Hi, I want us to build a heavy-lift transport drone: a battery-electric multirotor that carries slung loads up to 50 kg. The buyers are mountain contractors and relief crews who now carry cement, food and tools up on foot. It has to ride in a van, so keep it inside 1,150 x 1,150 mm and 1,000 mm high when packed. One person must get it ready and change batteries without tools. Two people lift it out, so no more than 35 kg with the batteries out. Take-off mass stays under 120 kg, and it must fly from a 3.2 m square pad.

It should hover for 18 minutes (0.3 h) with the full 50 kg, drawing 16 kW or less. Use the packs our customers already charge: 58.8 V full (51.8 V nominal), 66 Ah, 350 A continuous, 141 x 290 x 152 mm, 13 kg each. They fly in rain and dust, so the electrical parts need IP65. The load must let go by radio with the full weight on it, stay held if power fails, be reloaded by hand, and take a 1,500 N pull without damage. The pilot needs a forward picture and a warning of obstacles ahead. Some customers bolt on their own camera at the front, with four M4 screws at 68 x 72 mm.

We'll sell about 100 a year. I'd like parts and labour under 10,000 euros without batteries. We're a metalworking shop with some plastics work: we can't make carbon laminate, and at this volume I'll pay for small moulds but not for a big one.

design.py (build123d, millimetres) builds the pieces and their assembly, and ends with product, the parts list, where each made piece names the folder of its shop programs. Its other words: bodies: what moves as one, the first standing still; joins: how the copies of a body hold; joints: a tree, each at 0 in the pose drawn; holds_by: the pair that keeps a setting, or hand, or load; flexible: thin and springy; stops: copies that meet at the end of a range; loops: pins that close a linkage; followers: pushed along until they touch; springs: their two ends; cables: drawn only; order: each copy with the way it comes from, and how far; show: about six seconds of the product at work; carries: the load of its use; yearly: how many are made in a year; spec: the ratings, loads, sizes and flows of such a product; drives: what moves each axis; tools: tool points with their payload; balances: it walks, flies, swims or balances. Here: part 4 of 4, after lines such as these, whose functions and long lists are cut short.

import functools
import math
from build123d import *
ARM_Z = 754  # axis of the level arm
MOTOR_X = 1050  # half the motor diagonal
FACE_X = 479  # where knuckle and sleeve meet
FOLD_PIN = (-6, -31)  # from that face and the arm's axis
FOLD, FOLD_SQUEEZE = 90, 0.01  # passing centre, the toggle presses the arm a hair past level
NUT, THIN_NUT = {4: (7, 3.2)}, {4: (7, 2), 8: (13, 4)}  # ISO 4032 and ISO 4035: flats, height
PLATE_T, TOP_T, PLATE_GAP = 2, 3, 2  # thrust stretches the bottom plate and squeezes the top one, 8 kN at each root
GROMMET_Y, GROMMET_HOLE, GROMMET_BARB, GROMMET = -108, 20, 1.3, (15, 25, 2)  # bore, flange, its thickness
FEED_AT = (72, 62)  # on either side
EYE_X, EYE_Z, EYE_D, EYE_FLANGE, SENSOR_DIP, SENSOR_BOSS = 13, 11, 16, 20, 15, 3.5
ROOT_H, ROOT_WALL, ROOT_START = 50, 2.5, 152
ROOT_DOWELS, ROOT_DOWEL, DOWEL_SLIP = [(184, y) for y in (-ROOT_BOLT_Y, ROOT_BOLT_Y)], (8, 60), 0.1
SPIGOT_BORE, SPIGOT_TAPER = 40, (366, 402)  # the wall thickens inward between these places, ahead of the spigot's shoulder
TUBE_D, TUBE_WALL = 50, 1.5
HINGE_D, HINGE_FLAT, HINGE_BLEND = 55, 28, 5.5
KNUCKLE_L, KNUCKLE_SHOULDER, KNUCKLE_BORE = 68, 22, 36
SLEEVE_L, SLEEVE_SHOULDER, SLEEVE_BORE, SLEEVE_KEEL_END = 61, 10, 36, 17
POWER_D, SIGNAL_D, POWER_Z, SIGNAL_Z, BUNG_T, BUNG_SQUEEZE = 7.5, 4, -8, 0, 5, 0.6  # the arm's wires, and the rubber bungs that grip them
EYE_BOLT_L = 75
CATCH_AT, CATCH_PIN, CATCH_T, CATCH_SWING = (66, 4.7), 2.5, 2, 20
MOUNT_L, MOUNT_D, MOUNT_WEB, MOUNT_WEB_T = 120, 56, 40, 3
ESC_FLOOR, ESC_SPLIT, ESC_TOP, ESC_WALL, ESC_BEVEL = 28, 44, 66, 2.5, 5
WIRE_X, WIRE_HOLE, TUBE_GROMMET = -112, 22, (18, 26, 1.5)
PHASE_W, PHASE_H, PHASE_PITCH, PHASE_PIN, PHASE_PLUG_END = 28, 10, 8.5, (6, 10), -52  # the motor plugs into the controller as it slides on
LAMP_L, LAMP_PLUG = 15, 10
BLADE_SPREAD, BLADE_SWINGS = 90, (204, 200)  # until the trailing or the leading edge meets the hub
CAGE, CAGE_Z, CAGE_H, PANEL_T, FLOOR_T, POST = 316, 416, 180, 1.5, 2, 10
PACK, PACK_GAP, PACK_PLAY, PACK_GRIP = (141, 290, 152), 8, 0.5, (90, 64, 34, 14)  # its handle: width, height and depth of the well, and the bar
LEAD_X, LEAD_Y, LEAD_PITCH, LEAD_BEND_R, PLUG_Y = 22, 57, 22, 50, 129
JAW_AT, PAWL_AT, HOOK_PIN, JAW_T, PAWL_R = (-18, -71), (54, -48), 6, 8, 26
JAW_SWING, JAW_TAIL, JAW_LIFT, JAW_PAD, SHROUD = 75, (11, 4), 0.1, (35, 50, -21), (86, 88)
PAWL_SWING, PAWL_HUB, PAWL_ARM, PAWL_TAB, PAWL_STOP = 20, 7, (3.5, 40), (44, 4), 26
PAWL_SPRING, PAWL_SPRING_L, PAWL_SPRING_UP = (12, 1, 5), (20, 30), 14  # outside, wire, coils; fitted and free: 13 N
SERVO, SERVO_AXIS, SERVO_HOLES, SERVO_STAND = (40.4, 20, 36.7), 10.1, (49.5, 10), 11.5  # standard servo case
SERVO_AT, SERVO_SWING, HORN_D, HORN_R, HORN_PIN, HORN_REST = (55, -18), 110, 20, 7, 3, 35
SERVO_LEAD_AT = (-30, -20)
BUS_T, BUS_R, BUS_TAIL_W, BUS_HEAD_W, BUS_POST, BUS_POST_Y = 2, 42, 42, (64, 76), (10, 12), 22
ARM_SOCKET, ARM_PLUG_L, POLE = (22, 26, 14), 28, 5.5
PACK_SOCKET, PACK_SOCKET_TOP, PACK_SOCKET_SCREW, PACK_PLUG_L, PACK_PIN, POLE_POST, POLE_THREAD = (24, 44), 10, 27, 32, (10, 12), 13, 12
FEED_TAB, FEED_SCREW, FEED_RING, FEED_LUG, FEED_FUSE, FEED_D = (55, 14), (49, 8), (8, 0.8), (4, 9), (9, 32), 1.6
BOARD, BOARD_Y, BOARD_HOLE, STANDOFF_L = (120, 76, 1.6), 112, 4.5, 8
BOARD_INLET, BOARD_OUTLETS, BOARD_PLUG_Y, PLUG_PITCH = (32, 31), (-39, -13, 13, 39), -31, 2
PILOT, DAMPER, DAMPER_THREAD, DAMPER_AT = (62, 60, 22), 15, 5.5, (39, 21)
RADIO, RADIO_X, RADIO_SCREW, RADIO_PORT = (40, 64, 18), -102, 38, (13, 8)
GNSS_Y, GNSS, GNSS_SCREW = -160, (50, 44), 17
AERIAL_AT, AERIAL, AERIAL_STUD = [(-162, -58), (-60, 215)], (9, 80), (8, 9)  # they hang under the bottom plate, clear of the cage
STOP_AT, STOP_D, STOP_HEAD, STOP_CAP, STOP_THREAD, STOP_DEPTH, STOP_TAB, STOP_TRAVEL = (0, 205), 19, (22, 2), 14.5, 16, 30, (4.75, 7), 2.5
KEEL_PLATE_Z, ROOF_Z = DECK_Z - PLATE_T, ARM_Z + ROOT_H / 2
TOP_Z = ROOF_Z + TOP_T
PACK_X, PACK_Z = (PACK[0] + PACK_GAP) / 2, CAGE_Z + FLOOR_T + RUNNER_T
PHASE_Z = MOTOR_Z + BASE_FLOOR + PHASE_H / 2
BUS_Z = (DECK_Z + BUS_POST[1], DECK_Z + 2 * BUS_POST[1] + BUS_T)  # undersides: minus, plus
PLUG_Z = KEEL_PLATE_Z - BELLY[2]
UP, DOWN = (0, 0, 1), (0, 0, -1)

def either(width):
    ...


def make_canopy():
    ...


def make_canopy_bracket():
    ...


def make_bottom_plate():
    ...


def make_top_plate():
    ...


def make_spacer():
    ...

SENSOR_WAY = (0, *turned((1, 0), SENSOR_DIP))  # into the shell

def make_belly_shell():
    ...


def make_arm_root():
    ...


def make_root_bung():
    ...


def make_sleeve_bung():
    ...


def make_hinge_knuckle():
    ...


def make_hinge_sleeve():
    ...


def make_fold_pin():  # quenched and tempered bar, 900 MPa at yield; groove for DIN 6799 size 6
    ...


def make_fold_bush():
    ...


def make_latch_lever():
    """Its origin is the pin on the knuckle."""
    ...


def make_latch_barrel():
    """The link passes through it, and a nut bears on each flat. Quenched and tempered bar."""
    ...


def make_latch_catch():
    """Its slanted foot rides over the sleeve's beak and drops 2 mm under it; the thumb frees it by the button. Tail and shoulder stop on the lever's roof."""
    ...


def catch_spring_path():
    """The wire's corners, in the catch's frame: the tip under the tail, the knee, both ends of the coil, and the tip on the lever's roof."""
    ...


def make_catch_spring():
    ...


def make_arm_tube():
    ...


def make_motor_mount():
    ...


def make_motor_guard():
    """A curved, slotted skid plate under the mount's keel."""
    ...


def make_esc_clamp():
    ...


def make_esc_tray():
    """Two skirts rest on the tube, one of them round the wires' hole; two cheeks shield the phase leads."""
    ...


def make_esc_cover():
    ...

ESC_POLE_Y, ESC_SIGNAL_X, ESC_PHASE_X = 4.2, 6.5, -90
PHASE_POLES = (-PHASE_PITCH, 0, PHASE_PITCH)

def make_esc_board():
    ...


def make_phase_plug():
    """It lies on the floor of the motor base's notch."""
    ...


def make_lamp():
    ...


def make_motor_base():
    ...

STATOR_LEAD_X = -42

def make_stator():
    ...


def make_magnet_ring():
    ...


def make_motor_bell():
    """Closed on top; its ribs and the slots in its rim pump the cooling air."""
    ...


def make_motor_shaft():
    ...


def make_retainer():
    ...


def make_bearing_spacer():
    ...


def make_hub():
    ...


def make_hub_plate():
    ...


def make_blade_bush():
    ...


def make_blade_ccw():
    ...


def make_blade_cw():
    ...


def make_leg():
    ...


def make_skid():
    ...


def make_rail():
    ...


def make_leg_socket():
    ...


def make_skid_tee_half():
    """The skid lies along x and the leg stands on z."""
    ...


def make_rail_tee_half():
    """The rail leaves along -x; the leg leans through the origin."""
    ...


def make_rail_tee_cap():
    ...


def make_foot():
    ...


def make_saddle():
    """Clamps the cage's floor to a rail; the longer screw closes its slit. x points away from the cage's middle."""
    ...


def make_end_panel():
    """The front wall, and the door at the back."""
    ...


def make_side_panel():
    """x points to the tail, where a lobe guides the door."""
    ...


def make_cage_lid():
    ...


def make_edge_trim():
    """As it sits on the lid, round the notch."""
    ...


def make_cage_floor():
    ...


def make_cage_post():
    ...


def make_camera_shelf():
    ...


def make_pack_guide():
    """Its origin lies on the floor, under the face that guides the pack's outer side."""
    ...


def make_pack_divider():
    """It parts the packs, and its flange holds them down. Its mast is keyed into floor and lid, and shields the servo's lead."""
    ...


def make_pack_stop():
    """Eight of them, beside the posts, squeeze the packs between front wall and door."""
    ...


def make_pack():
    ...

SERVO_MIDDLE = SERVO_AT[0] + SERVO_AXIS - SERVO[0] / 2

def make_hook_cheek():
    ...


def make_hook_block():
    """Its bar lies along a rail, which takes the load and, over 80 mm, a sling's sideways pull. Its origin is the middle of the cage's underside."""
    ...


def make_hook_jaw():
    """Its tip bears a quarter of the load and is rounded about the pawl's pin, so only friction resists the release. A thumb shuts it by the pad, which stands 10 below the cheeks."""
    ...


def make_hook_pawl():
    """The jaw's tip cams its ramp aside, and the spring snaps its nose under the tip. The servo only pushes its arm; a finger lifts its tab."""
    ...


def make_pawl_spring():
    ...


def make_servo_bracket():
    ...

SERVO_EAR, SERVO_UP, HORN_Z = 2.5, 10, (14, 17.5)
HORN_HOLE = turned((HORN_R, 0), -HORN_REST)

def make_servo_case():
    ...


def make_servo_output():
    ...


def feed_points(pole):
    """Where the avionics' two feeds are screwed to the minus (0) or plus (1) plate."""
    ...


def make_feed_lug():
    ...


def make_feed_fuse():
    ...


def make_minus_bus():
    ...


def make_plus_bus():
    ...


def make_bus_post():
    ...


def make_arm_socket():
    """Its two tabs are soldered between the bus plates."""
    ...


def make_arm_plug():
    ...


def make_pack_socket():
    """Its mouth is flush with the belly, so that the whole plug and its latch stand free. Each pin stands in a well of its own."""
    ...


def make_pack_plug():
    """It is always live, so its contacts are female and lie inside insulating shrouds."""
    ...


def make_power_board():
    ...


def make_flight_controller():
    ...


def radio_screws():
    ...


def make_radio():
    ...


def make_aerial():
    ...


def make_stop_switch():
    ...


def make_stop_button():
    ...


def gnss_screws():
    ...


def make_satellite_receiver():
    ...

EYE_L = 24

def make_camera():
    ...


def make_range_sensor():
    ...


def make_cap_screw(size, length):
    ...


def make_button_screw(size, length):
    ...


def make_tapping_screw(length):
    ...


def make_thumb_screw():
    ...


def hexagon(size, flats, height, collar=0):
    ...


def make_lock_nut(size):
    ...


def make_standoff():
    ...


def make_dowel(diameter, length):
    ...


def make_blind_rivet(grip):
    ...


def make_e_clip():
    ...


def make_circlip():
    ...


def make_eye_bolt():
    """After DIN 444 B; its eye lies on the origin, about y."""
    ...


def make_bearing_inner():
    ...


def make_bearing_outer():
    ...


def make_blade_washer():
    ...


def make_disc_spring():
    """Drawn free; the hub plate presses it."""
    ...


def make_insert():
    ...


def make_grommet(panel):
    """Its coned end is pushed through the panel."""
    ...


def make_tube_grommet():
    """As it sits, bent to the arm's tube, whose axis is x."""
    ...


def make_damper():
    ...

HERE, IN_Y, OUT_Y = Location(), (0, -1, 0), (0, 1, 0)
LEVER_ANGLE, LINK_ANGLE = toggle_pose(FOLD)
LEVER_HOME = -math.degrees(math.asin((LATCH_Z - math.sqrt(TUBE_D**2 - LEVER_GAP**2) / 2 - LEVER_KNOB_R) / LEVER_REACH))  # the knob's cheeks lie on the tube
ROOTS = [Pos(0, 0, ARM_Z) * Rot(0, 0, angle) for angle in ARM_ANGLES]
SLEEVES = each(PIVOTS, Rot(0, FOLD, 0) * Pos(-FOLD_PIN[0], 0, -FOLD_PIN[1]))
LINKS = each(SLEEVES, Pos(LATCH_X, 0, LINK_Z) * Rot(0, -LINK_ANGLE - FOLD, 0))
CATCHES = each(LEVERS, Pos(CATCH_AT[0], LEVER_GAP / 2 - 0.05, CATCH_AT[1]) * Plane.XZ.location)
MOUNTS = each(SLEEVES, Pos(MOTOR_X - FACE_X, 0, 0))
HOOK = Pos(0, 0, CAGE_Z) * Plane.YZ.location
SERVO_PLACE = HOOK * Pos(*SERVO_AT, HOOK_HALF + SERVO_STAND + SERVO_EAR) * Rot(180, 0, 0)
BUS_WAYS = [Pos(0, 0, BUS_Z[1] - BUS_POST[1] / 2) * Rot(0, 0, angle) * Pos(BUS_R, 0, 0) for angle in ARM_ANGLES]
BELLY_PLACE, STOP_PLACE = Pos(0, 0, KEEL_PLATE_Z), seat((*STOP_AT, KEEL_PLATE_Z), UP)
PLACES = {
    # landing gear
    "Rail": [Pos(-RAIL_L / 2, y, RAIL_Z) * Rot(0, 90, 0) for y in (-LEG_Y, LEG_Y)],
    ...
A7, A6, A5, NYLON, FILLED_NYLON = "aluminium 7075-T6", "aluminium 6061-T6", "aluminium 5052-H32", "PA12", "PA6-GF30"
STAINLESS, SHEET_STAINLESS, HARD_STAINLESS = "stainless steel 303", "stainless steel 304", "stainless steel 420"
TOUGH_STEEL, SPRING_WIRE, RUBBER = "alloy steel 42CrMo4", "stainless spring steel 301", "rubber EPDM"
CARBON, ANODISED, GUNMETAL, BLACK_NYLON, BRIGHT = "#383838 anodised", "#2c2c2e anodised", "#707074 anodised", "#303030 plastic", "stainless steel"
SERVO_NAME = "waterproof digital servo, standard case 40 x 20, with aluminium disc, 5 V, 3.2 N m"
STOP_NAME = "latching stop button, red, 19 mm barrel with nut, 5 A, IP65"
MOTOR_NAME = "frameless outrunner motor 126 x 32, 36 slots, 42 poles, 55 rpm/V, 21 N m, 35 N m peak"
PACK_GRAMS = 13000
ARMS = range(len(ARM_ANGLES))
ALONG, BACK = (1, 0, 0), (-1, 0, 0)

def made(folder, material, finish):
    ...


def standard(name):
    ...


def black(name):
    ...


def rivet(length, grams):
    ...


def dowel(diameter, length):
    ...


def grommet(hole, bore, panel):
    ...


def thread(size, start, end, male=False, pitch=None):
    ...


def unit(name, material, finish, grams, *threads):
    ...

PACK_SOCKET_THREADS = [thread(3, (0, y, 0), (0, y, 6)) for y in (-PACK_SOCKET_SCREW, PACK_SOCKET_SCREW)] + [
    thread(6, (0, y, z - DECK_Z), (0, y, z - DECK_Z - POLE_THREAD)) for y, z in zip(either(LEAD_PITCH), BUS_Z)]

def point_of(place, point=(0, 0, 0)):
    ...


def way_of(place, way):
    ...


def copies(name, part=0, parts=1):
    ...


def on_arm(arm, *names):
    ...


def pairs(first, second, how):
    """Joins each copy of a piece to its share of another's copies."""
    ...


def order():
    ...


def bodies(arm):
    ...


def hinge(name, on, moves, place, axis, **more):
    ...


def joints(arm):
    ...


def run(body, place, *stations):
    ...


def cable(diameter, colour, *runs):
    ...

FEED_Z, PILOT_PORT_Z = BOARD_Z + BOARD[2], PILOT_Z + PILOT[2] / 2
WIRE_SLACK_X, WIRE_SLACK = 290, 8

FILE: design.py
def through_hinge(arm, y, z, post, bend):
    """From the root's bung, over the fold pin, through the sleeve's bung and down the tube to a terminal of the controller.
    Between the bungs the wire is as long as the hanging arm needs; as the arm rises, it bows further inside the root."""
    hinge_x, post_x, post_y = FOLD_PIN[0], MOTOR_X - FACE_X + post[0], post[1]
    return (run("frame", ROOTS[arm], ((ROOT_START - 4, y, z), ALONG), ((ROOT_START + 2 * BUNG_T, y, z), ALONG), ((WIRE_SLACK_X, y, z + WIRE_SLACK), ALONG),
                ((FACE_X - KNUCKLE_L, y, z), ALONG), ((FACE_X + hinge_x, y, z), ALONG))
            + run(f"arm {arm + 1}", SLEEVES[arm], ((hinge_x, y, z), ALONG), ((SLEEVE_L, y, z), ALONG), ((post_x - bend, post_y, z), ALONG), ((post_x, post_y, z + bend), UP),
                  ((post_x, post_y, ESC_SPLIT), UP)))


def up_through(side, x, y):
    """Through one of the top plate's two grommets, so far off its middle."""
    return [((side * (FEED_AT[0] + x), FEED_AT[1] + y, z), UP) for z in (ROOF_Z - 2, TOP_Z + 2)]


def backward(stations):
    return [(point, tuple(-v for v in way)) for point, way in reversed(stations)]


SIGNAL_STARTS = [
    [((20, -PILOT[1] / 2, PILOT_PORT_Z), IN_Y), ((36, -72, ROOF_Z + 4), (0.5, -0.6, -0.6))],
    [((PILOT[0] / 2, 0, PILOT_PORT_Z), ALONG), ((92, 22, ROOF_Z + 2), (0.2, 0.6, -0.8)), ((92, 74, ARM_Z + 6), (0.1, 1, -0.1))],
    [((-20, PILOT[1] / 2, PILOT_PORT_Z), OUT_Y), ((-52, 56, PILOT_PORT_Z + 2), (-1, 0.3, 0)), *backward(up_through(-1, 2, 3)), ((-86, 80, ARM_Z + 4), (-0.7, 0.8, -0.1))],
    [((-20, -PILOT[1] / 2, PILOT_PORT_Z), IN_Y), ((-36, -72, ROOF_Z + 4), (-0.5, -0.6, -0.6))],
]

def arm_cables(arm):
    body, plug_end = f"arm {arm + 1}", ARM_SOCKET[0] + 1 + ARM_PLUG_L
    lamp_post = WIRE_X + ESC_SIGNAL_X
    return [
        *[cable(POWER_D, "black", run("frame", BUS_WAYS[arm], ((plug_end, side * POLE, 0), ALONG)), through_hinge(arm, side * POLE, POWER_Z, (WIRE_X, side * ESC_POLE_Y), 26)) for side in (-1, 1)],
        cable(SIGNAL_D, "black", run("frame", HERE, *SIGNAL_STARTS[arm]), through_hinge(arm, 0, SIGNAL_Z, (WIRE_X - ESC_SIGNAL_X, 0), 18)),
        *[cable(5.5, "black", run(body, MOUNTS[arm], ((PHASE_PLUG_END, y, PHASE_Z), ALONG), ((STATOR_LEAD_X, y, PHASE_Z), ALONG))) for y in PHASE_POLES],
        cable(3, "black", run(body, MOUNTS[arm], ((lamp_post, 0, ESC_SPLIT), DOWN), ((lamp_post, 0, 15), DOWN), ((lamp_post + 15, 0, 0), ALONG), ((MOUNT_L / 2 - LAMP_PLUG, 0, 0), ALONG))),
    ]


def frame_cable(diameter, colour, *stations):
    return cable(diameter, colour, run("frame", HERE, *stations))


def pack_lead(x, y):
    """Each pair lies in an S, which gives way as its plug is pulled."""
    pack_top, plug_end, radius = PACK_Z + PACK[2], PLUG_Z - PACK_PLUG_L, LEAD_BEND_R - y
    slope = 2 * math.atan2(PLUG_Y - LEAD_Y, plug_end - pack_top)
    middle = (x, LEAD_Y + y + radius * (1 - math.cos(slope)), pack_top + radius * math.sin(slope))
    return frame_cable(11, "black", ((x, LEAD_Y + y, pack_top), UP), (middle, (0, math.sin(slope), math.cos(slope))), ((x, PLUG_Y + y, plug_end), UP))


def feed(side, pole):
    """From its lug or fuse on the bus, through a grommet, to a plug of the power board."""
    (x, y), body = feed_points(pole)[1], (FEED_LUG, FEED_FUSE)[pole]
    start, z, across_plug = x + FEED_RING[0] + body[1], BUS_Z[pole] + BUS_T + FEED_RING[1] / 2, (pole - 0.5) * PLUG_PITCH
    return frame_cable(FEED_D, ("black", "red")[pole], ((side * start, y, z), (side, 0, 0)), ((side * (start + 14), y + 14, z + 2), (0, 1, 0.3 * (1 - pole))),
                       ((side * (FEED_AT[0] + 4 * pole + 2), FEED_AT[1] - 16, ROOF_Z - 12), (-side * 0.3, 1, 0)), *up_through(side, 4 * pole - 1, -4),
                       ((side * (62 + 3 * pole), 88, FEED_Z + 26), (-side * 0.4, 1, 0.1)), ((side * (BOARD_INLET[0] + across_plug), BOARD_Y + BOARD_INLET[1] - 12, FEED_Z + 26), OUT_Y),
                       ((side * (BOARD_INLET[0] + across_plug), BOARD_Y + BOARD_INLET[1], FEED_Z), DOWN))


def aerial_leads():
    (side_x, side_y), (tail_x, tail_y) = AERIAL_AT
    stud, port_z, port_y = KEEL_PLATE_Z + AERIAL_STUD[1], TOP_Z + RADIO[2] / 2, RADIO[1] / 2 + RADIO_PORT[1]
    return [
        frame_cable(2, "black", ((RADIO_X - RADIO_PORT[0], -port_y, port_z), IN_Y), ((RADIO_X - 32, side_y, port_z), BACK), ((side_x, side_y, ROOF_Z - 10), DOWN), ((side_x, side_y, stud), DOWN)),
        frame_cable(2, "black", ((RADIO_X + RADIO_PORT[0], port_y, port_z), OUT_Y), ((-84, 56, port_z + 8), (0.6, 1, 0.3)), *backward(up_through(-1, -4, 1)), ((-54, 84, ROOF_Z - 12), OUT_Y),
                    ((-54, 185, ROOF_Z - 12), OUT_Y), ((tail_x, tail_y, stud), DOWN)),
    ]


def frame_cables():
    front, back, lead_y, lead_z, belly_z = -PILOT[1] / 2, PILOT[1] / 2, SERVO_LEAD_AT[0], CAGE_Z + SERVO_LEAD_AT[1], PLUG_Z + EYE_Z + 1
    outlets = [((x, BOARD_Y + BOARD_PLUG_Y, FEED_Z), UP) for x in BOARD_OUTLETS]
    camera, sensor = (point_of(PLACES[name][0], (0, 0, -EYE_L)) for name in ("Camera", "Range sensor"))

    def from_belly(x):
        return [((x, GROMMET_Y, KEEL_PLATE_Z), UP), ((x, GROMMET_Y, ROOF_Z), UP)]

    return [
        *[pack_lead(x, y) for x in (-LEAD_X, LEAD_X) for y in either(LEAD_PITCH)],
        *[feed(side, pole) for side in (-1, 1) for pole in (0, 1)],
        *aerial_leads(),
        frame_cable(3, "black", outlets[0], ((-46, 60, FEED_Z + 28), (-1, -1, 0)), ((RADIO_X + RADIO[0] / 2, 14, TOP_Z + 10), BACK)),
        *[frame_cable(3, "black", outlet, ((outlet[0][0], 66, FEED_Z + 22), IN_Y), ((x, back, PILOT_PORT_Z), IN_Y)) for outlet, x in zip(outlets[1:], (-8, 8, 20))],
        frame_cable(3, "black", ((RADIO_X + RADIO[0] / 2, -4, TOP_Z + 10), ALONG), ((-PILOT[0] / 2, -4, PILOT_PORT_Z), ALONG)),
        frame_cable(3, "black", ((8, GNSS_Y + GNSS[0] / 2 - 1.3, TOP_Z + GNSS[1] - 11), OUT_Y), ((8, front, PILOT_PORT_Z + 5), OUT_Y)),
        frame_cable(3, "black", ((*STOP_AT, KEEL_PLATE_Z + STOP_DEPTH + STOP_TAB[1]), UP), ((10, STOP_AT[1] - 8, ROOF_Z - 5), (1, -1, 0)), ((54, 140, ROOF_Z - 10), IN_Y),
                    ((54, 90, ROOF_Z - 12), IN_Y), *up_through(1, -3, 3), ((58, 40, PILOT_PORT_Z), (-0.4, -1, 0)), ((PILOT[0] / 2, 9, PILOT_PORT_Z), BACK)),
        frame_cable(3, "black", (camera, OUT_Y), ((-9, GROMMET_Y - 11, belly_z), (0.5, 1, 0)), *from_belly(-4), ((-40, -84, ROOF_Z + 34), (-1, 0.7, 0)), ((RADIO_X + RADIO[0] / 2, -20, TOP_Z + 10), BACK)),
        frame_cable(3, "black", (sensor, SENSOR_WAY), ((9, GROMMET_Y - 11, belly_z), (-0.5, 1, 0)), *from_belly(4), ((4, -84, PILOT_PORT_Z - 3), OUT_Y), ((4, front, PILOT_PORT_Z - 3), OUT_Y)),
        frame_cable(3, "black", ((42, SERVO_MIDDLE - SERVO[0] / 2, CAGE_Z + SERVO_AT[1]), IN_Y), ((10, lead_y, lead_z - 1), BACK), ((0, lead_y, lead_z + 9), UP), ((0, lead_y, belly_z - 10), UP),
                    ((0, lead_y - 10, belly_z), IN_Y), ((0, GROMMET_Y + 11, belly_z), IN_Y), *from_belly(0), ((-4, -84, PILOT_PORT_Z - 3), OUT_Y), ((-4, front, PILOT_PORT_Z - 3), OUT_Y)),
    ]


if __name__ == "__main__":
    assembly = Compound(children=[
        *[place * piece for piece in [make_rail()] for place in PLACES["Rail"]],  # Rail
        *[place * piece for piece in [make_saddle()] for place in PLACES["Saddle"]],  # Saddle
        *[place * piece for piece in [make_rail_tee_half()] for place in PLACES["Rail tee half"]],  # Rail tee half
        *[place * piece for piece in [make_rail_tee_cap()] for place in PLACES["Rail tee cap"]],  # Rail tee cap
        *[place * piece for piece in [make_button_screw(3, 14)] for place in PLACES["Rail tee screw"]],  # Rail tee screw
        *[place * piece for piece in [make_lock_nut(3)] for place in PLACES["Rail tee clamp nut"]],  # Rail tee clamp nut
        *[place * piece for piece in [make_button_screw(4, 40)] for place in PLACES["Rail tee bolt"]],  # Rail tee bolt
        *[place * piece for piece in [make_lock_nut(4)] for place in PLACES["Rail tee nut"]],  # Rail tee nut
        *[place * piece for piece in [make_button_screw(4, 35)] for place in PLACES["Rail bolt"]],  # Rail bolt
        *[place * piece for piece in [make_lock_nut(4)] for place in PLACES["Rail nut"]],  # Rail nut
        *[place * piece for piece in [make_leg()] for place in PLACES["Leg"]],  # Leg
        *[place * piece for piece in [make_leg_socket()] for place in PLACES["Leg socket"]],  # Leg socket
        *[place * piece for piece in [make_cap_screw(4, 16)] for place in PLACES["Leg screw"]],  # Leg screw
        *[place * piece for piece in [make_cap_screw(5, 45)] for place in PLACES["Leg bolt"]],  # Leg bolt
        *[place * piece for piece in [make_lock_nut(5)] for place in PLACES["Leg nut"]],  # Leg nut
        *[place * piece for piece in [make_skid_tee_half()] for place in PLACES["Skid tee half"]],  # Skid tee half
        *[place * piece for piece in [make_button_screw(3, 14)] for place in PLACES["Skid tee screw"]],  # Skid tee screw
        *[place * piece for piece in [make_lock_nut(3)] for place in PLACES["Skid tee nut"]],  # Skid tee nut
        *[place * piece for piece in [make_skid()] for place in PLACES["Skid"]],  # Skid
        *[place * piece for piece in [make_button_screw(4, 40)] for place in PLACES["Skid bolt"]],  # Skid bolt
        *[place * piece for piece in [make_lock_nut(4)] for place in PLACES["Skid nut"]],  # Skid nut
        *[place * piece for piece in [make_foot()] for place in PLACES["Foot"]],  # Foot
        *[place * piece for piece in [make_hook_cheek()] for place in PLACES["Hook cheek"]],  # Hook cheek
        *[place * piece for piece in [make_hook_block()] for place in PLACES["Hook block"]],  # Hook block
        *[place * piece for piece in [make_cap_screw(5, 25)] for place in PLACES["Hook bolt"]],  # Hook bolt
        *[place * piece for piece in [make_lock_nut(5)] for place in PLACES["Hook nut"]],  # Hook nut
        *[place * piece for piece in [make_dowel(6, 16)] for place in PLACES["Hook pin"]],  # Hook pin
        *[place * piece for piece in [make_dowel(4, 16)] for place in PLACES["Jaw stop"]],  # Jaw stop
        *[place * piece for piece in [make_dowel(4, 16)] for place in PLACES["Pawl stop"]],  # Pawl stop
        *[place * piece for piece in [make_hook_jaw()] for place in PLACES["Hook jaw"]],  # Hook jaw
        *[place * piece for piece in [make_hook_pawl()] for place in PLACES["Hook pawl"]],  # Hook pawl
        *[place * piece for piece in [make_pawl_spring()] for place in PLACES["Pawl spring"]],  # Pawl spring
        *[place * piece for piece in [make_cap_screw(HORN_PIN, 5)] for place in PLACES["Pawl screw"]],  # Pawl screw
        *[place * piece for piece in [make_servo_bracket()] for place in PLACES["Servo bracket"]],  # Servo bracket
        *[place * piece for piece in [make_servo_case()] for place in PLACES["Servo case"]],  # Servo case
        *[place * piece for piece in [make_servo_output()] for place in PLACES["Servo output"]],  # Servo output
        *[place * piece for piece in [make_cap_screw(3, 18)] for place in PLACES["Servo screw"]],  # Servo screw
        *[place * piece for piece in [make_cage_floor()] for place in PLACES["Cage floor"]],  # Cage floor
        *[place * piece for piece in [make_button_screw(4, 10)] for place in PLACES["Floor screw"]],  # Floor screw
        *[place * piece for piece in [make_button_screw(4, 25)] for place in PLACES["Saddle screw"]],  # Saddle screw
        *[place * piece for piece in [make_cage_post()] for place in PLACES["Cage post"]],  # Cage post
        *[place * piece for piece in [make_button_screw(3, 8)] for place in PLACES["Post screw"]],  # Post screw
        *[place * piece for piece in [make_side_panel()] for place in PLACES["Side panel"]],  # Side panel
        *[place * piece for piece in [make_button_screw(3, 8)] for place in PLACES["Side screw"]],  # Side screw
        *[place * piece for piece in [make_end_panel()] for place in PLACES["End panel"]],  # End panel
        *[place * piece for piece in [make_button_screw(3, 8)] for place in PLACES["Front screw"]],  # Front screw
        *[place * piece for piece in [make_thumb_screw()] for place in PLACES["Door screw"]],  # Door screw
        *[place * piece for piece in [make_cage_lid()] for place in PLACES["Cage lid"]],  # Cage lid
        *[place * piece for piece in [make_edge_trim()] for place in PLACES["Edge trim"]],  # Edge trim
        *[place * piece for piece in [make_button_screw(3, 8)] for place in PLACES["Lid screw"]],  # Lid screw
        *[place * piece for piece in [make_camera_shelf()] for place in PLACES["Camera shelf"]],  # Camera shelf
        *[place * piece for piece in [make_button_screw(3, 10)] for place in PLACES["Shelf screw"]],  # Shelf screw
        *[place * piece for piece in [make_lock_nut(3)] for place in PLACES["Shelf nut"]],  # Shelf nut
        *[place * piece for piece in [make_pack_guide()] for place in PLACES["Pack guide"]],  # Pack guide
        *[place * piece for piece in [make_pack_divider()] for place in PLACES["Pack divider"]],  # Pack divider
        *[place * piece for piece in [make_tapping_screw(9.5)] for place in PLACES["Guide screw"]],  # Guide screw
        *[place * piece for piece in [make_pack_stop()] for place in PLACES["Pack stop"]],  # Pack stop
        *[place * piece for piece in [make_pack()] for place in PLACES["Battery pack"]],  # Battery pack
        *[place * piece for piece in [make_bottom_plate()] for place in PLACES["Bottom plate"]],  # Bottom plate
        *[place * piece for piece in [make_arm_root()] for place in PLACES["Arm root"]],  # Arm root
        *[place * piece for piece in [make_button_screw(5, 10)] for place in PLACES["Lower root screw"]],  # Lower root screw
        *[place * piece for piece in [make_dowel(*ROOT_DOWEL)] for place in PLACES["Root dowel"]],  # Root dowel
        *[place * piece for piece in [make_root_bung()] for place in PLACES["Root bung"]],  # Root bung
        *[place * piece for piece in [make_cap_screw(5, 14)] for place in PLACES["Socket screw"]],  # Socket screw
        *[place * piece for piece in [make_spacer()] for place in PLACES["Spacer"]],  # Spacer
        *[place * piece for piece in [make_button_screw(4, 10)] for place in PLACES["Lower spacer screw"]],  # Lower spacer screw
        *[place * piece for piece in [make_top_plate()] for place in PLACES["Top plate"]],  # Top plate
        *[place * piece for piece in [make_button_screw(5, 10)] for place in PLACES["Upper root screw"]],  # Upper root screw
        *[place * piece for piece in [make_button_screw(4, 10)] for place in PLACES["Upper spacer screw"]],  # Upper spacer screw
        *[place * piece for piece in [make_grommet(PLATE_T)] for place in PLACES["Grommet"]],  # Grommet
        *[place * piece for piece in [make_grommet(TOP_T)] for place in PLACES["Top grommet"]],  # Top grommet
        *[place * piece for piece in [make_belly_shell()] for place in PLACES["Belly shell"]],  # Belly shell
        *[place * piece for piece in [make_button_screw(4, 12)] for place in PLACES["Belly screw"]],  # Belly screw
        *[place * piece for piece in [make_canopy()] for place in PLACES["Canopy"]],  # Canopy
        *[place * piece for piece in [make_canopy_bracket()] for place in PLACES["Canopy bracket"]],  # Canopy bracket
        *[place * piece for piece in [make_insert()] for place in PLACES["Canopy insert"]],  # Canopy insert
        *[place * piece for piece in [make_button_screw(4, 8)] for place in PLACES["Canopy screw"]],  # Canopy screw
        *[place * piece for piece in [make_pack_socket()] for place in PLACES["Pack socket"]],  # Pack socket
        *[place * piece for piece in [make_button_screw(3, 8)] for place in PLACES["Pack socket screw"]],  # Pack socket screw
        *[place * piece for piece in [make_pack_plug()] for place in PLACES["Pack plug"]],  # Pack plug
        *[place * piece for piece in [make_bus_post()] for place in PLACES["Bus post"]],  # Bus post
        *[place * piece for piece in [make_minus_bus()] for place in PLACES["Minus bus"]],  # Minus bus
        *[place * piece for piece in [make_plus_bus()] for place in PLACES["Plus bus"]],  # Plus bus
        *[place * piece for piece in [make_cap_screw(6, 12)] for place in PLACES["Pole screw"]],  # Pole screw
        *[place * piece for piece in [make_cap_screw(4, 35)] for place in PLACES["Bus screw"]],  # Bus screw
        *[place * piece for piece in [hexagon(4, *NUT[4])] for place in PLACES["Bus nut"]],  # Bus nut
        *[place * piece for piece in [make_feed_lug()] for place in PLACES["Feed lug"]],  # Feed lug
        *[place * piece for piece in [make_feed_fuse()] for place in PLACES["Feed fuse"]],  # Feed fuse
        *[place * piece for piece in [make_cap_screw(4, 10)] for place in PLACES["Feed screw"]],  # Feed screw
        *[place * piece for piece in [make_lock_nut(4)] for place in PLACES["Feed nut"]],  # Feed nut
        *[place * piece for piece in [make_arm_socket()] for place in PLACES["Arm socket"]],  # Arm socket
        *[place * piece for piece in [make_arm_plug()] for place in PLACES["Arm plug"]],  # Arm plug
        *[place * piece for piece in [make_standoff()] for place in PLACES["Standoff"]],  # Standoff
        *[place * piece for piece in [make_button_screw(3, 6)] for place in PLACES["Standoff screw"]],  # Standoff screw
        *[place * piece for piece in [make_power_board()] for place in PLACES["Power board"]],  # Power board
        *[place * piece for piece in [make_button_screw(3, 6)] for place in PLACES["Board screw"]],  # Board screw
        *[place * piece for piece in [make_damper()] for place in PLACES["Damper"]],  # Damper
        *[place * piece for piece in [make_button_screw(4, 8)] for place in PLACES["Damper screw"]],  # Damper screw
        *[place * piece for piece in [make_flight_controller()] for place in PLACES["Flight controller"]],  # Flight controller
        *[place * piece for piece in [make_button_screw(4, 8)] for place in PLACES["Controller screw"]],  # Controller screw
        *[place * piece for piece in [make_radio()] for place in PLACES["Radio"]],  # Radio
        *[place * piece for piece in [make_satellite_receiver()] for place in PLACES["Satellite receiver"]],  # Satellite receiver
        *[place * piece for piece in [make_button_screw(3, 8)] for place in PLACES["Avionics screw"]],  # Avionics screw
        *[place * piece for piece in [make_aerial()] for place in PLACES["Aerial"]],  # Aerial
        *[place * piece for piece in [hexagon(8, *THIN_NUT[8])] for place in PLACES["Aerial nut"]],  # Aerial nut
        *[place * piece for piece in [make_stop_switch()] for place in PLACES["Stop switch"]],  # Stop switch
        *[place * piece for piece in [make_stop_button()] for place in PLACES["Stop button"]],  # Stop button
        *[place * piece for piece in [hexagon(STOP_D, STOP_HEAD[0], 3)] for place in PLACES["Stop nut"]],  # Stop nut
        *[place * piece for piece in [make_camera()] for place in PLACES["Camera"]],  # Camera
        *[place * piece for piece in [make_range_sensor()] for place in PLACES["Range sensor"]],  # Range sensor
        *[place * piece for piece in [make_hinge_knuckle()] for place in PLACES["Hinge knuckle"]],  # Hinge knuckle
        *[place * piece for piece in [make_cap_screw(4, 16)] for place in PLACES["Knuckle screw"]],  # Knuckle screw
        *[place * piece for piece in [make_blind_rivet((HINGE_D - SPIGOT_BORE) / 2)] for place in PLACES["Knuckle rivet"]],  # Knuckle rivet
        *[place * piece for piece in [make_fold_pin()] for place in PLACES["Fold pin"]],  # Fold pin
        *[place * piece for piece in [make_e_clip()] for place in PLACES["Fold clip"]],  # Fold clip
        *[place * piece for piece in [make_fold_bush()] for place in PLACES["Fold bush"]],  # Fold bush
        *[place * piece for piece in [make_hinge_sleeve()] for place in PLACES["Hinge sleeve"]],  # Hinge sleeve
        *[place * piece for piece in [make_sleeve_bung()] for place in PLACES["Sleeve bung"]],  # Sleeve bung
        *[place * piece for piece in [make_cap_screw(4, 16)] for place in PLACES["Sleeve screw"]],  # Sleeve screw
        *[place * piece for piece in [make_blind_rivet((HINGE_D - TUBE_D) / 2 + TUBE_WALL)] for place in PLACES["Sleeve rivet"]],  # Sleeve rivet
        *[place * piece for piece in [make_latch_lever()] for place in PLACES["Latch lever"]],  # Latch lever
        *[place * piece for piece in [make_dowel(4, 18)] for place in PLACES["Lever pin"]],  # Lever pin
        *[place * piece for piece in [make_latch_barrel()] for place in PLACES["Latch barrel"]],  # Latch barrel
        *[place * piece for piece in [make_eye_bolt()] for place in PLACES["Latch link"]],  # Latch link
        *[place * piece for piece in [make_dowel(4, 12)] for place in PLACES["Link pin"]],  # Link pin
        *[place * piece for piece in [hexagon(4, *NUT[4])] for place in PLACES["Inner link nut"]],  # Inner link nut
        *[place * piece for piece in [hexagon(4, *THIN_NUT[4])] for place in PLACES["Outer link nut"]],  # Outer link nut
        *[place * piece for piece in [make_latch_catch()] for place in PLACES["Latch catch"]],  # Latch catch
        *[place * piece for piece in [make_catch_spring()] for place in PLACES["Catch spring"]],  # Catch spring
        *[place * piece for piece in [make_dowel(CATCH_PIN, 18)] for place in PLACES["Catch pin"]],  # Catch pin
        *[place * piece for piece in [make_arm_tube()] for place in PLACES["Arm tube"]],  # Arm tube
        *[place * piece for piece in [make_motor_mount()] for place in PLACES["Motor mount"]],  # Motor mount
        *[place * piece for piece in [make_cap_screw(4, 16)] for place in PLACES["Mount screw"]],  # Mount screw
        *[place * piece for piece in [make_blind_rivet((MOUNT_D - TUBE_D) / 2 + TUBE_WALL)] for place in PLACES["Mount rivet"]],  # Mount rivet
        *[place * piece for piece in [make_motor_guard()] for place in PLACES["Motor guard"]],  # Motor guard
        *[place * piece for piece in [make_button_screw(3, 8)] for place in PLACES["Guard screw"]],  # Guard screw
        *[place * piece for piece in [make_lamp()] for place in PLACES["Lamp"]],  # Lamp
        *[place * piece for piece in [make_esc_clamp()] for place in PLACES["ESC clamp"]],  # ESC clamp
        *[place * piece for piece in [make_cap_screw(4, 16)] for place in PLACES["Clamp screw"]],  # Clamp screw
        *[place * piece for piece in [make_tube_grommet()] for place in PLACES["Tube grommet"]],  # Tube grommet
        *[place * piece for piece in [make_esc_tray()] for place in PLACES["ESC tray"]],  # ESC tray
        *[place * piece for piece in [make_button_screw(3, 8)] for place in PLACES["Tray screw"]],  # Tray screw
        *[place * piece for piece in [make_esc_cover()] for place in PLACES["ESC cover"]],  # ESC cover
        *[place * piece for piece in [make_esc_board()] for place in PLACES["ESC board"]],  # ESC board
        *[place * piece for piece in [make_tapping_screw(16)] for place in PLACES["Cover screw"]],  # Cover screw
        *[place * piece for piece in [make_phase_plug()] for place in PLACES["Phase plug"]],  # Phase plug
        *[place * piece for piece in [make_motor_base()] for place in PLACES["Motor base"]],  # Motor base
        *[place * piece for piece in [make_cap_screw(5, 14)] for place in PLACES["Motor screw"]],  # Motor screw
        *[place * piece for piece in [make_stator()] for place in PLACES["Stator"]],  # Stator
        *[place * piece for piece in [make_cap_screw(4, 12)] for place in PLACES["Stator screw"]],  # Stator screw
        *[place * piece for piece in [make_bearing_outer()] for place in PLACES["Bearing outer ring"]],  # Bearing outer ring
        *[place * piece for piece in [make_bearing_inner()] for place in PLACES["Bearing inner ring"]],  # Bearing inner ring
        *[place * piece for piece in [make_bearing_spacer()] for place in PLACES["Bearing spacer"]],  # Bearing spacer
        *[place * piece for piece in [make_circlip()] for place in PLACES["Bearing circlip"]],  # Bearing circlip
        *[place * piece for piece in [make_motor_bell()] for place in PLACES["Motor bell"]],  # Motor bell
        *[place * piece for piece in [make_magnet_ring()] for place in PLACES["Magnet ring"]],  # Magnet ring
        *[place * piece for piece in [make_button_screw(3, 6)] for place in PLACES["Ring screw"]],  # Ring screw
        *[place * piece for piece in [make_motor_shaft()] for place in PLACES["Motor shaft"]],  # Motor shaft
        *[place * piece for piece in [make_retainer()] for place in PLACES["Retainer"]],  # Retainer
        *[place * piece for piece in [make_button_screw(6, 12)] for place in PLACES["Retainer screw"]],  # Retainer screw
        *[place * piece for piece in [make_hub()] for place in PLACES["Hub"]],  # Hub
        *[place * piece for piece in [make_hub_plate()] for place in PLACES["Hub plate"]],  # Hub plate
        *[place * piece for piece in [make_cap_screw(5, 40)] for place in PLACES["Hub screw"]],  # Hub screw
        *[place * piece for piece in [make_blade_bush()] for place in PLACES["Blade bush"]],  # Blade bush
        *[place * piece for piece in [make_blade_washer()] for place in PLACES["Lower blade washer"]],  # Lower blade washer
        *[place * piece for piece in [make_blade_washer()] for place in PLACES["Upper blade washer"]],  # Upper blade washer
        *[place * piece for piece in [make_disc_spring()] for place in PLACES["Blade spring"]],  # Blade spring
        *[place * piece for piece in [make_button_screw(8, 35)] for place in PLACES["Blade bolt"]],  # Blade bolt
        *[place * piece for piece in [make_blade_ccw()] for place in PLACES["Anticlockwise blade"]],  # Anticlockwise blade
        *[place * piece for piece in [make_blade_cw()] for place in PLACES["Clockwise blade"]],  # Clockwise blade
    ])

product = {
    "name": "Heavy-lift transport quadcopter, 50 kg",
    "yearly": 100,
    "pieces": {
        "Rail": made("rail", A7, CARBON),
        "Saddle": made("saddle", A6, ANODISED),
        "Rail tee half": made("rail_tee_half", FILLED_NYLON, BLACK_NYLON),
        "Rail tee cap": made("rail_tee_cap", FILLED_NYLON, BLACK_NYLON),
        "Rail tee screw": black("ISO7380 M3x14"),
        "Rail tee clamp nut": black("ISO10511 M3"),
        "Rail tee bolt": black("ISO7380 M4x40"),
        "Rail tee nut": black("ISO10511 M4"),
        "Rail bolt": black("ISO7380 M4x35"),
        "Rail nut": black("ISO10511 M4"),
        "Leg": made("leg", A7, CARBON),
        "Leg socket": made("leg_socket", A6, ANODISED),
        "Leg screw": black("ISO4762 M4x16"),
        "Leg bolt": black("ISO4762 M5x45"),
        "Leg nut": black("ISO7040 M5"),
        "Skid tee half": made("skid_tee_half", FILLED_NYLON, BLACK_NYLON),
        "Skid tee screw": black("ISO7380 M3x14"),
        "Skid tee nut": black("ISO10511 M3"),
        "Skid": made("skid", A7, CARBON),
        "Skid bolt": black("ISO7380 M4x40"),
        "Skid nut": black("ISO10511 M4"),
        "Foot": made("foot", RUBBER, "#303030 rubber"),
        "Hook cheek": made("hook_cheek", A7, ANODISED),
        "Hook block": made("hook_block", A6, ANODISED),
        "Hook bolt": standard("ISO4762 M5x25"),
        "Hook nut": standard("ISO7040 M5"),
        "Hook pin": dowel(6, 16),
        "Jaw stop": dowel(4, 16),
        "Pawl stop": dowel(4, 16),
        "Hook jaw": made("hook_jaw", HARD_STAINLESS, BRIGHT),
        "Hook pawl": made("hook_pawl", HARD_STAINLESS, BRIGHT),
        "Pawl spring": made("pawl_spring", SHEET_STAINLESS, BRIGHT),
        "Pawl screw": standard("ISO4762 M3x5"),
        "Servo bracket": made("servo_bracket", NYLON, BLACK_NYLON),
        "Servo case": unit(SERVO_NAME, "pa6, glass-filled", "black plastic", 62),
        "Servo output": unit(SERVO_NAME, "aluminium", "aluminium", 3, thread(HORN_PIN, (*HORN_HOLE, HORN_Z[0]), (*HORN_HOLE, HORN_Z[1]))),
        "Servo screw": standard("ISO4762 M3x18"),
        "Cage floor": made("cage_floor", A7, CARBON),
        "Floor screw": black("ISO7380 M4x10"),
        "Saddle screw": black("ISO7380 M4x25"),
        "Cage post": made("cage_post", A6, ANODISED),
        "Post screw": black("ISO7380 M3x8"),
        "Side panel": made("side_panel", A7, CARBON),
        "Side screw": black("ISO7380 M3x8"),
        "End panel": made("end_panel", A7, CARBON),
        "Front screw": black("ISO7380 M3x8"),
        "Door screw": unit("knurled thumb screw M3 x 8, with collar, head 12 x 7.5", STAINLESS, "blackened steel", 3.6, thread(3, (0, 0, 0), (0, 0, -8), male=True)),
        "Cage lid": made("cage_lid", A7, CARBON),
        "Edge trim": unit("rubber edge trim, U section for 1.5 mm sheet, 320 long", RUBBER, "black rubber", 8),
        "Lid screw": black("ISO7380 M3x8"),
        "Camera shelf": made("camera_shelf", A5, CARBON),
        "Shelf screw": black("ISO7380 M3x10"),
        "Shelf nut": black("ISO10511 M3"),
        "Pack guide": made("pack_guide", NYLON, BLACK_NYLON),
        "Pack divider": made("pack_divider", NYLON, BLACK_NYLON),
        "Guide screw": standard("TAPPING 2.9x9.5"),
        "Pack stop": made("pack_stop", RUBBER, "black rubber"),
        "Battery pack": unit("lithium battery pack 14S 51.8 V 66 Ah in a hard case with handle, sealed, 350 A, 500 A peak, with 400 A fuse, protection board and thermistor", "lithium cells in a plastic case", "#262626 plastic", PACK_GRAMS),
        "Bottom plate": made("bottom_plate", A7, CARBON),
        "Arm root": made("arm_root", "aluminium A356", "#383838 paint"),
        "Lower root screw": standard("ISO7380 M5x10"),
        "Root dowel": dowel(*ROOT_DOWEL),
        "Root bung": made("root_bung", RUBBER, "black rubber"),
        "Socket screw": standard("ISO4762 M5x14"),
        "Spacer": made("spacer", A6, ANODISED),
        "Lower spacer screw": standard("ISO7380 M4x10"),
        "Top plate": made("top_plate", A7, CARBON),
        "Upper root screw": standard("ISO7380 M5x10"),
        "Upper spacer screw": standard("ISO7380 M4x10"),
        "Grommet": grommet(GROMMET_HOLE, GROMMET[0], PLATE_T),
        "Top grommet": grommet(GROMMET_HOLE, GROMMET[0], TOP_T),
        "Belly shell": made("belly_shell", NYLON, BLACK_NYLON),
        "Belly screw": black("ISO7380 M4x12"),
        "Canopy": made("canopy", "ASA", "#3a3a3c plastic"),
        "Canopy bracket": made("canopy_bracket", NYLON, BLACK_NYLON),
        "Canopy insert": standard("INSERT M4x6"),
        "Canopy screw": black("ISO7380 M4x8"),
        "Pack socket": unit("anti-spark battery socket, 2 poles, recessed pins, 80 V 350 A, 500 A peak, IP67, panel mount", "PA6 and brass", "black plastic", 110, *PACK_SOCKET_THREADS),
        "Pack socket screw": standard("ISO7380 M3x8"),
        "Pack plug": unit("anti-spark battery plug with latch, 2 poles, shrouded female, 80 V 350 A, 500 A peak, IP67", "PA6 and brass", "black plastic", 75),
        "Bus post": made("bus_post", "phenolic laminate", "brown plastic"),
        "Minus bus": made("minus_bus", "copper", "black paint"),
        "Plus bus": made("plus_bus", "copper", "red paint"),
        "Pole screw": standard("ISO4762 M6x12"),
        "Bus screw": unit("nylon socket screw M4 x 35", "PA6", "white plastic", 0.7, thread(4, (0, 0, 0), (0, 0, -35), male=True)),
        "Bus nut": unit("nylon nut M4", "PA6", "white plastic", 0.1, thread(4, (0, 0, 0), (0, 0, 3.2))),
        "Feed lug": unit("insulated crimp ring terminal M4, for 0.33 mm2", "copper", "tin", 0.7),
        "Feed fuse": unit("sealed fuse holder with ring tongue M4 and fuse 5 A, 125 V DC, 10 kA", "PA6 and brass", "black plastic", 6),
        "Feed screw": standard("ISO4762 M4x10"),
        "Feed nut": standard("ISO10511 M4"),
        "Arm socket": unit("keyed power socket, 2 poles, 80 V 120 A, 200 A peak, IP67, solder tabs", "brass", "yellow plastic", 18),
        "Arm plug": unit("keyed power plug with latch, 2 poles, 80 V 120 A, 200 A peak, IP67", "PA6 and brass", "yellow plastic", 18),
        "Standoff": unit("brass hexagon spacer M3 x 8, tapped through", "brass", "brass", 1.3, thread(3, (0, 0, 0), (0, 0, STANDOFF_L))),
        "Standoff screw": standard("ISO7380 M3x6"),
        "Power board": made("power_board", "FR4", "green plastic"),
        "Board screw": standard("ISO7380 M3x6"),
        "Damper": unit("rubber vibration damper 15 x 15, two M4 inserts", "rubber", "black rubber", 7, thread(4, (0, 0, 0), (0, 0, DAMPER_THREAD)), thread(4, (0, 0, DAMPER), (0, 0, DAMPER - DAMPER_THREAD))),
        "Damper screw": standard("ISO7380 M4x8"),
        "Flight controller": unit("flight controller with three inertial units and barometer, two 5 V inputs, 3 W, IP65", "aluminium", "#b03020 paint", 110),
        "Controller screw": standard("ISO7380 M4x8"),
        "Radio": unit("control and video radio link, 12 V 8 W, IP65", "aluminium", "black paint", 85, *[thread(3, (0, y, 0), (0, y, 5)) for _, y in radio_screws()]),
        "Satellite receiver": unit("satellite receiver with compass on a mast, 5 V 0.5 W, IP65", "ABS", "white plastic", 50, *[thread(3, (x, 0, 0), (x, 0, 5)) for x, _ in gnss_screws()]),
        "Avionics screw": standard("ISO7380 M3x8"),
        "Aerial": unit("whip aerial 2.4 GHz with M8 stud and coaxial lead, IP67", "TPE and brass", "black rubber", 12, thread(AERIAL_STUD[0], (0, 0, 0), (0, 0, -AERIAL_STUD[1]), male=True)),
        "Aerial nut": standard("ISO4035 M8"),
        "Stop switch": unit(STOP_NAME, SHEET_STAINLESS, BRIGHT, 21.6, thread(STOP_D, (0, 0, 0), (0, 0, -STOP_THREAD), male=True, pitch=1)),
        "Stop button": unit(STOP_NAME, SHEET_STAINLESS, "red paint", 3.6),
        "Stop nut": unit(STOP_NAME, "nickel brass", "nickel", 4.2, thread(STOP_D, (0, 0, 0), (0, 0, 3), pitch=1)),
        "Camera": unit("waterproof video camera, 16 mm barrel, 12 V 1 W", "aluminium", "black paint", 14),
        "Range sensor": unit("waterproof ultrasonic range sensor, 16 mm barrel, 5 V 0.1 W", "ABS", "black plastic", 10),
        "Hinge knuckle": made("hinge_knuckle", A7, ANODISED),
        "Knuckle screw": black("ISO4762 M4x16"),
        "Knuckle rivet": rivet(12, 0.9),
        "Fold pin": made("fold_pin", TOUGH_STEEL, "nickel"),
        "Fold clip": standard("DIN6799 6"),
        "Fold bush": made("fold_bush", "phosphor bronze", "bronze"),
        "Hinge sleeve": made("hinge_sleeve", A7, ANODISED),
        "Sleeve bung": made("sleeve_bung", RUBBER, "black rubber"),
        "Sleeve screw": black("ISO4762 M4x16"),
        "Sleeve rivet": rivet(8, 0.7),
        "Latch lever": made("latch_lever", A7, ANODISED),
        "Lever pin": dowel(4, 18),
        "Latch barrel": made("latch_barrel", TOUGH_STEEL, "nickel"),
        "Latch link": unit("eye bolt M4 x 75, grade 8.8, zinc-plated", "bolt steel 23MnB4", "zinc steel", 8, thread(4, (EYE_BOLT_L, 0, 0), (EYE_BOLT_L - 25, 0, 0), male=True)),
        "Link pin": dowel(4, 12),
        "Inner link nut": standard("ISO4032 M4"),
        "Outer link nut": standard("ISO4035 M4"),
        "Latch catch": made("latch_catch", SHEET_STAINLESS, "blackened steel"),
        "Catch spring": {**made("catch_spring", SPRING_WIRE, BRIGHT), "flexible": True},
        "Catch pin": dowel(CATCH_PIN, 18),
        "Arm tube": made("arm_tube", A7, CARBON),
        "Motor mount": made("motor_mount", A6, ANODISED),
        "Mount screw": black("ISO4762 M4x16"),
        "Mount rivet": rivet(8, 0.7),
        "Motor guard": made("motor_guard", NYLON, BLACK_NYLON),
        "Guard screw": black("ISO7380 M3x8"),
        "Lamp": unit("LED navigation lamp, plug for a 50 mm tube, 5 V 2 W", "PC", "white plastic", 25),
        "ESC clamp": made("esc_clamp", A6, ANODISED),
        "Clamp screw": black("ISO4762 M4x16"),
        "Tube grommet": grommet(WIRE_HOLE, TUBE_GROMMET[0], TUBE_WALL),
        "ESC tray": made("esc_tray", FILLED_NYLON, BLACK_NYLON),
        "Tray screw": standard("ISO7380 M3x8"),
        "ESC cover": made("esc_cover", A6, GUNMETAL),
        "ESC board": unit("sensorless brushless speed controller board, 14S, 120 A, limited at 200 A peak, with current telemetry, enable input and phase socket", "FR4, copper and silicon", "green plastic", 190),
        "Cover screw": black("TAPPING 2.9x16"),

        "Phase plug": unit("keyed motor plug, 3 poles, 80 V 120 A, 200 A peak, IP67", "PA6 and brass", "black plastic", 14),
        "Motor base": made("motor_base", A6, ANODISED),
        "Motor screw": black("ISO4762 M5x14"),
        "Stator": unit(MOTOR_NAME, "electrical steel and copper", "copper", 1290),
        "Stator screw": standard("ISO4762 M4x12"),
        "Bearing outer ring": standard("BEARING 6003"),
        "Bearing inner ring": standard("BEARING 6003"),
        "Bearing spacer": made("bearing_spacer", A6, "aluminium"),
        "Bearing circlip": {**unit("bore circlip DIN 472 35 x 1.5, groove 37 x 1.6", "spring steel", "blackened steel", 3.5), "flexible": True},
        "Motor bell": made("motor_bell", A6, GUNMETAL),
        "Magnet ring": unit(MOTOR_NAME, "steel and NdFeB", "#77777a paint", 575),
        "Ring screw": standard("ISO7380 M3x6"),
        "Motor shaft": made("motor_shaft", HARD_STAINLESS, BRIGHT),
        "Retainer": made("retainer", STAINLESS, BRIGHT),
        "Retainer screw": standard("ISO7380 M6x12"),
        "Hub": made("hub", A7, GUNMETAL),
        "Hub plate": made("hub_plate", A7, GUNMETAL),
        "Hub screw": black("ISO4762 M5x40"),
        "Blade bush": made("blade_bush", STAINLESS, BRIGHT),
        "Lower blade washer": unit("nylon friction washer 12.2 x 30 x 1", "PA6", "black plastic", 0.7),
        "Upper blade washer": unit("nylon friction washer 12.2 x 30 x 1", "PA6", "black plastic", 0.7),
        "Blade spring": {**unit("disc spring DIN 2093 C, 25 x 12.2 x 0.7, 600 N", SPRING_WIRE, BRIGHT, 2), "flexible": True},
        "Blade bolt": standard("ISO7380 M8x35"),
        "Anticlockwise blade": unit("folding propeller blade 55 x 20 inch, anticlockwise", "carbon fibre laminate", "#3c3c3c plastic", 230),
        "Clockwise blade": unit("folding propeller blade 55 x 20 inch, clockwise", "carbon fibre laminate", "#3c3c3c plastic", 230),
    },
    "bodies": {
        "frame": ["Bottom plate-1"],
        **{name: members for arm in ARMS for name, members in bodies(arm).items()},
        "servo": ["Servo output-1", "Pawl screw-1"],
        "pawl": ["Hook pawl-1"],
        "jaw": ["Hook jaw-1"],
        "button": ["Stop button-1"],
    },
    "joins": [
        *pairs("Saddle", "Rail", "clamp"), *pairs("Leg socket", "Leg", "clamp"), *pairs("Skid tee half", "Leg", "clamp"), *pairs("Foot", "Skid", "press"),
        *[join for half in ("Rail tee half", "Rail tee cap") for held in ("Rail", "Leg") for join in pairs(half, held, "clamp")],
        *[[pin, cheek, "press"] for pin in copies("Hook pin") + copies("Jaw stop") + copies("Pawl stop") for cheek in copies("Hook cheek")],
        *pairs("Pack stop", "End panel", "glue"), *pairs("Edge trim", "Cage lid", "glue"),
        *pairs("Root dowel", "Arm root", "press"), *pairs("Root bung", "Arm root", "press"), *pairs("Sleeve bung", "Hinge sleeve", "press"),
        *pairs("Canopy bracket", "Canopy", "glue"), *pairs("Camera", "Belly shell", "glue"), *pairs("Range sensor", "Belly shell", "glue"),
        *pairs("Canopy insert", "Canopy bracket", "press"),  # knurled, and melted in
        *pairs("Pack plug", "Pack socket", "press"), *pairs("Arm plug", "Arm socket", "press"),  # plugged in by hand, and held by their own latches
        *pairs("Arm socket", "Minus bus", "solder"), *pairs("Arm socket", "Plus bus", "solder"),
        *pairs("Hinge knuckle", "Arm root", "clamp"), *pairs("Hinge sleeve", "Arm tube", "clamp"), *pairs("Motor mount", "Arm tube", "clamp"), *pairs("ESC clamp", "Arm tube", "clamp"),
        *pairs("Fold bush", "Hinge sleeve", "press"), *pairs("Lever pin", "Hinge knuckle", "press"), *pairs("Link pin", "Hinge sleeve", "press"),
        *pairs("Fold pin", "Hinge knuckle", "press"), *pairs("Catch pin", "Latch lever", "press"), *pairs("Phase plug", "Motor base", "glue"),
        *pairs("Lamp", "Arm tube", "glue"),
        *pairs("ESC board", "ESC cover", "glue"),  # potted in the cover with heat-conducting silicone
        *pairs("Bearing outer ring", "Motor base", "press"), *pairs("Bearing inner ring", "Motor shaft", "press"), *pairs("Motor shaft", "Motor bell", "press"),
    ],
    "joints": [
        *[joint for arm in ARMS for joint in joints(arm)],
        hinge("servo", "frame", "servo", SERVO_PLACE, DOWN, range=[0, SERVO_SWING]),
        hinge("pawl", "frame", "pawl", PLACES["Hook pawl"][0], UP, range=[0, PAWL_SWING]),
        # The load swings the jaw open; pushed shut by its pad, it latches by itself, with or without power.
        hinge("jaw", "frame", "jaw", PLACES["Hook jaw"][0], DOWN, range=[0, JAW_SWING], after={"servo": SERVO_SWING}, holds_by=["Hook jaw-1", "Hook pawl-1"]),
        {"name": "stop button", "type": "slide", "on": "frame", "moves": "button", "at": point_of(STOP_PLACE), "axis": list(UP), "range": [0, STOP_TRAVEL], "holds_by": ["Stop switch-1", "Stop button-1"]},
    ],
    "loops": [{"between": [f"lever {arm + 1}", f"link {arm + 1}"], "at": point_of(PLACES["Latch barrel"][arm]), "axis": way_of(LINKS[arm], IN_Y)} for arm in ARMS],
    "stops": [
        *[{"joint": f"fold {arm + 1}", "at": angle, "between": on_arm(arm, "Hinge sleeve", "Hinge knuckle")} for arm in ARMS for angle in (0, FOLD)],
        *[{"joint": "jaw", "at": angle, "between": ["Hook jaw-1", pin]} for angle, pin in zip((0, JAW_SWING), copies("Jaw stop"))],
        *[{"joint": "pawl", "at": angle, "between": ["Hook pawl-1", pin]} for angle, pin in zip((0, PAWL_SWING), copies("Pawl stop"))],
        *[{"joint": f"catch {arm + 1}", "at": angle, "between": on_arm(arm, "Latch catch", "Latch lever")} for arm in ARMS for angle in (0, CATCH_SWING)],
    ],
    "followers": [
        {"joint": "pawl", "between": ["Hook pawl-1", "Pawl screw-1"], "toward": -1},
        *[{"joint": f"catch {arm + 1}", "between": on_arm(arm, "Latch catch", "Hinge sleeve"), "toward": -1} for arm in ARMS],
    ],
    "springs": [
        {"copy": "Pawl spring-1", "from": ["frame", point_of(PLACES["Pawl spring"][0])], "to": ["pawl", point_of(PLACES["Pawl spring"][0], (0, 0, PAWL_SPRING_L[0]))]},
        *[{"copy": f"Catch spring-{arm + 1}", "from": [f"catch {arm + 1}", point_of(CATCHES[arm], catch_spring_path()[0])], "to": [f"lever {arm + 1}", point_of(CATCHES[arm], catch_spring_path()[-1])]}
          for arm in ARMS],
    ],
    "drives": [
        *[{"joint": f"rotor {arm + 1}", "by": on_arm(arm, "Stator", "Magnet ring"), "rated": 21, "peak": 35, "speed": 16200} for arm in ARMS],
        # The screw's head works 7 from the servo's axis and 34 from the pawl's. Dry, at a friction of 0.6, releasing 50 kg takes 0.6 N m, and 1,500 N takes 1.7 N m
        {"joint": "servo", "by": ["Servo case-1", "Servo output-1"], "rated": 1, "peak": 3.2, "speed": 300},
    ],
    "tools": [{"on": "Hook jaw-1", "at": point_of(HOOK, (0, JAW_AT[1] + 7, 0)), "payload_kg": 50}],
    "balances": True,
    # Main rail: two 14S 66 Ah packs in parallel, 58.8 V full; 310 to 350 A in loaded hover, which one pack alone can carry, and 800 A at the controllers' limit, 400 A a pack.
    #   Each has its 400 A fuse, two 35 mm2 silicone leads and an anti-spark plug for 350 A, 500 A peak; pulling both plugs isolates the craft.
    #   The copper bus feeds four keyed sockets. From each, two 16 mm2 wires run through root, hinge and tube to a 120 A (200 A peak) controller; they are potted in with it,
    #   and their contacts clip into the arm's plug once they are threaded.
    #   Each controller draws 78 A in hover and drives its motor with 98 A, over a plug and three 8 mm2 phase leads, without sensors, encoder or brake, and feeds its arm's lamp with 5 V, 0.4 A.
    # Avionics: two feeds of 0.33 mm2 silicone wire (22 AWG, the size of JST JWPF contacts), each with a 5 A fuse on the bus, go to the two halves of the power board.
    #   Each of its four channels has its own fuse, suppressor and 75 V converter.
    #   Feed A: 12 V 3 A to the radio, which passes it on to the camera over the video lead, and 5 V 3 A to the flight controller; a divider reports the pack voltage.
    #   Feed B: 5 V 3 A to the flight controller's second input, and 5 V 3 A to its servo rail for the hook.
    # Signals: flight controller to each speed controller, which reports its current (4 mm lead), to the radio, the satellite receiver, the range sensor and the hook's servo (3 mm leads, with their 5 V).
    #   Two coaxial leads join the radio to its aerials under the bottom plate.
    # Stop: the latching button under the tail breaks the enable line, which passes the flight controller's processor by and reaches the gate drivers of all four controllers in their signal leads.
    #   In flight the handset's guarded motor stop acts through the flight controller.
    "cables": [*[lead for arm in ARMS for lead in arm_cables(arm)], *frame_cables()],
    "order": order(),
    "show": [
        {"move": {f"fold {arm + 1}": FOLD for arm in ARMS}, "seconds": 1.5},
        {"move": {f"lever {arm + 1}": round(LEVER_HOME - LEVER_ANGLE, 1) for arm in ARMS}, "seconds": 0.4},
        {"move": {f"blade {arm + 1}{letter}": BLADE_SPREAD for arm in ARMS for letter in "ab"}, "seconds": 1},
        {"move": {f"rotor {arm + 1}": 1080 for arm in ARMS}, "seconds": 2.5, "steady": True},
        {"move": {"servo": SERVO_SWING}, "seconds": 0.4},
        {"move": {"jaw": JAW_SWING}, "seconds": 0.6},
    ],
    "carries": [{"on": ["Hook jaw-1"], "newtons": 490}],
    "spec": {
        "grams": 34000 + 2 * PACK_GRAMS,
        # The canopy sheds rain and drains round the bottom plate; bungs shut the arms, and roots and tubes have drains. The rating is that of the electric parts: sealed packs, plugs and avionics,
        # potted controllers, varnished windings and power board, and coated bus plates, whose screws are sealed with silicone, which is not drawn
        "volts": 58.8, "watts": 16000, "ip": 65, "run_hours": 0.3,
        "loads": [{"on": "Hook jaw-1", "newtons": 1500, "way": list(DOWN), "at": point_of(HOOK, (0, JAW_AT[1] + 7, 0))}],
    },
}
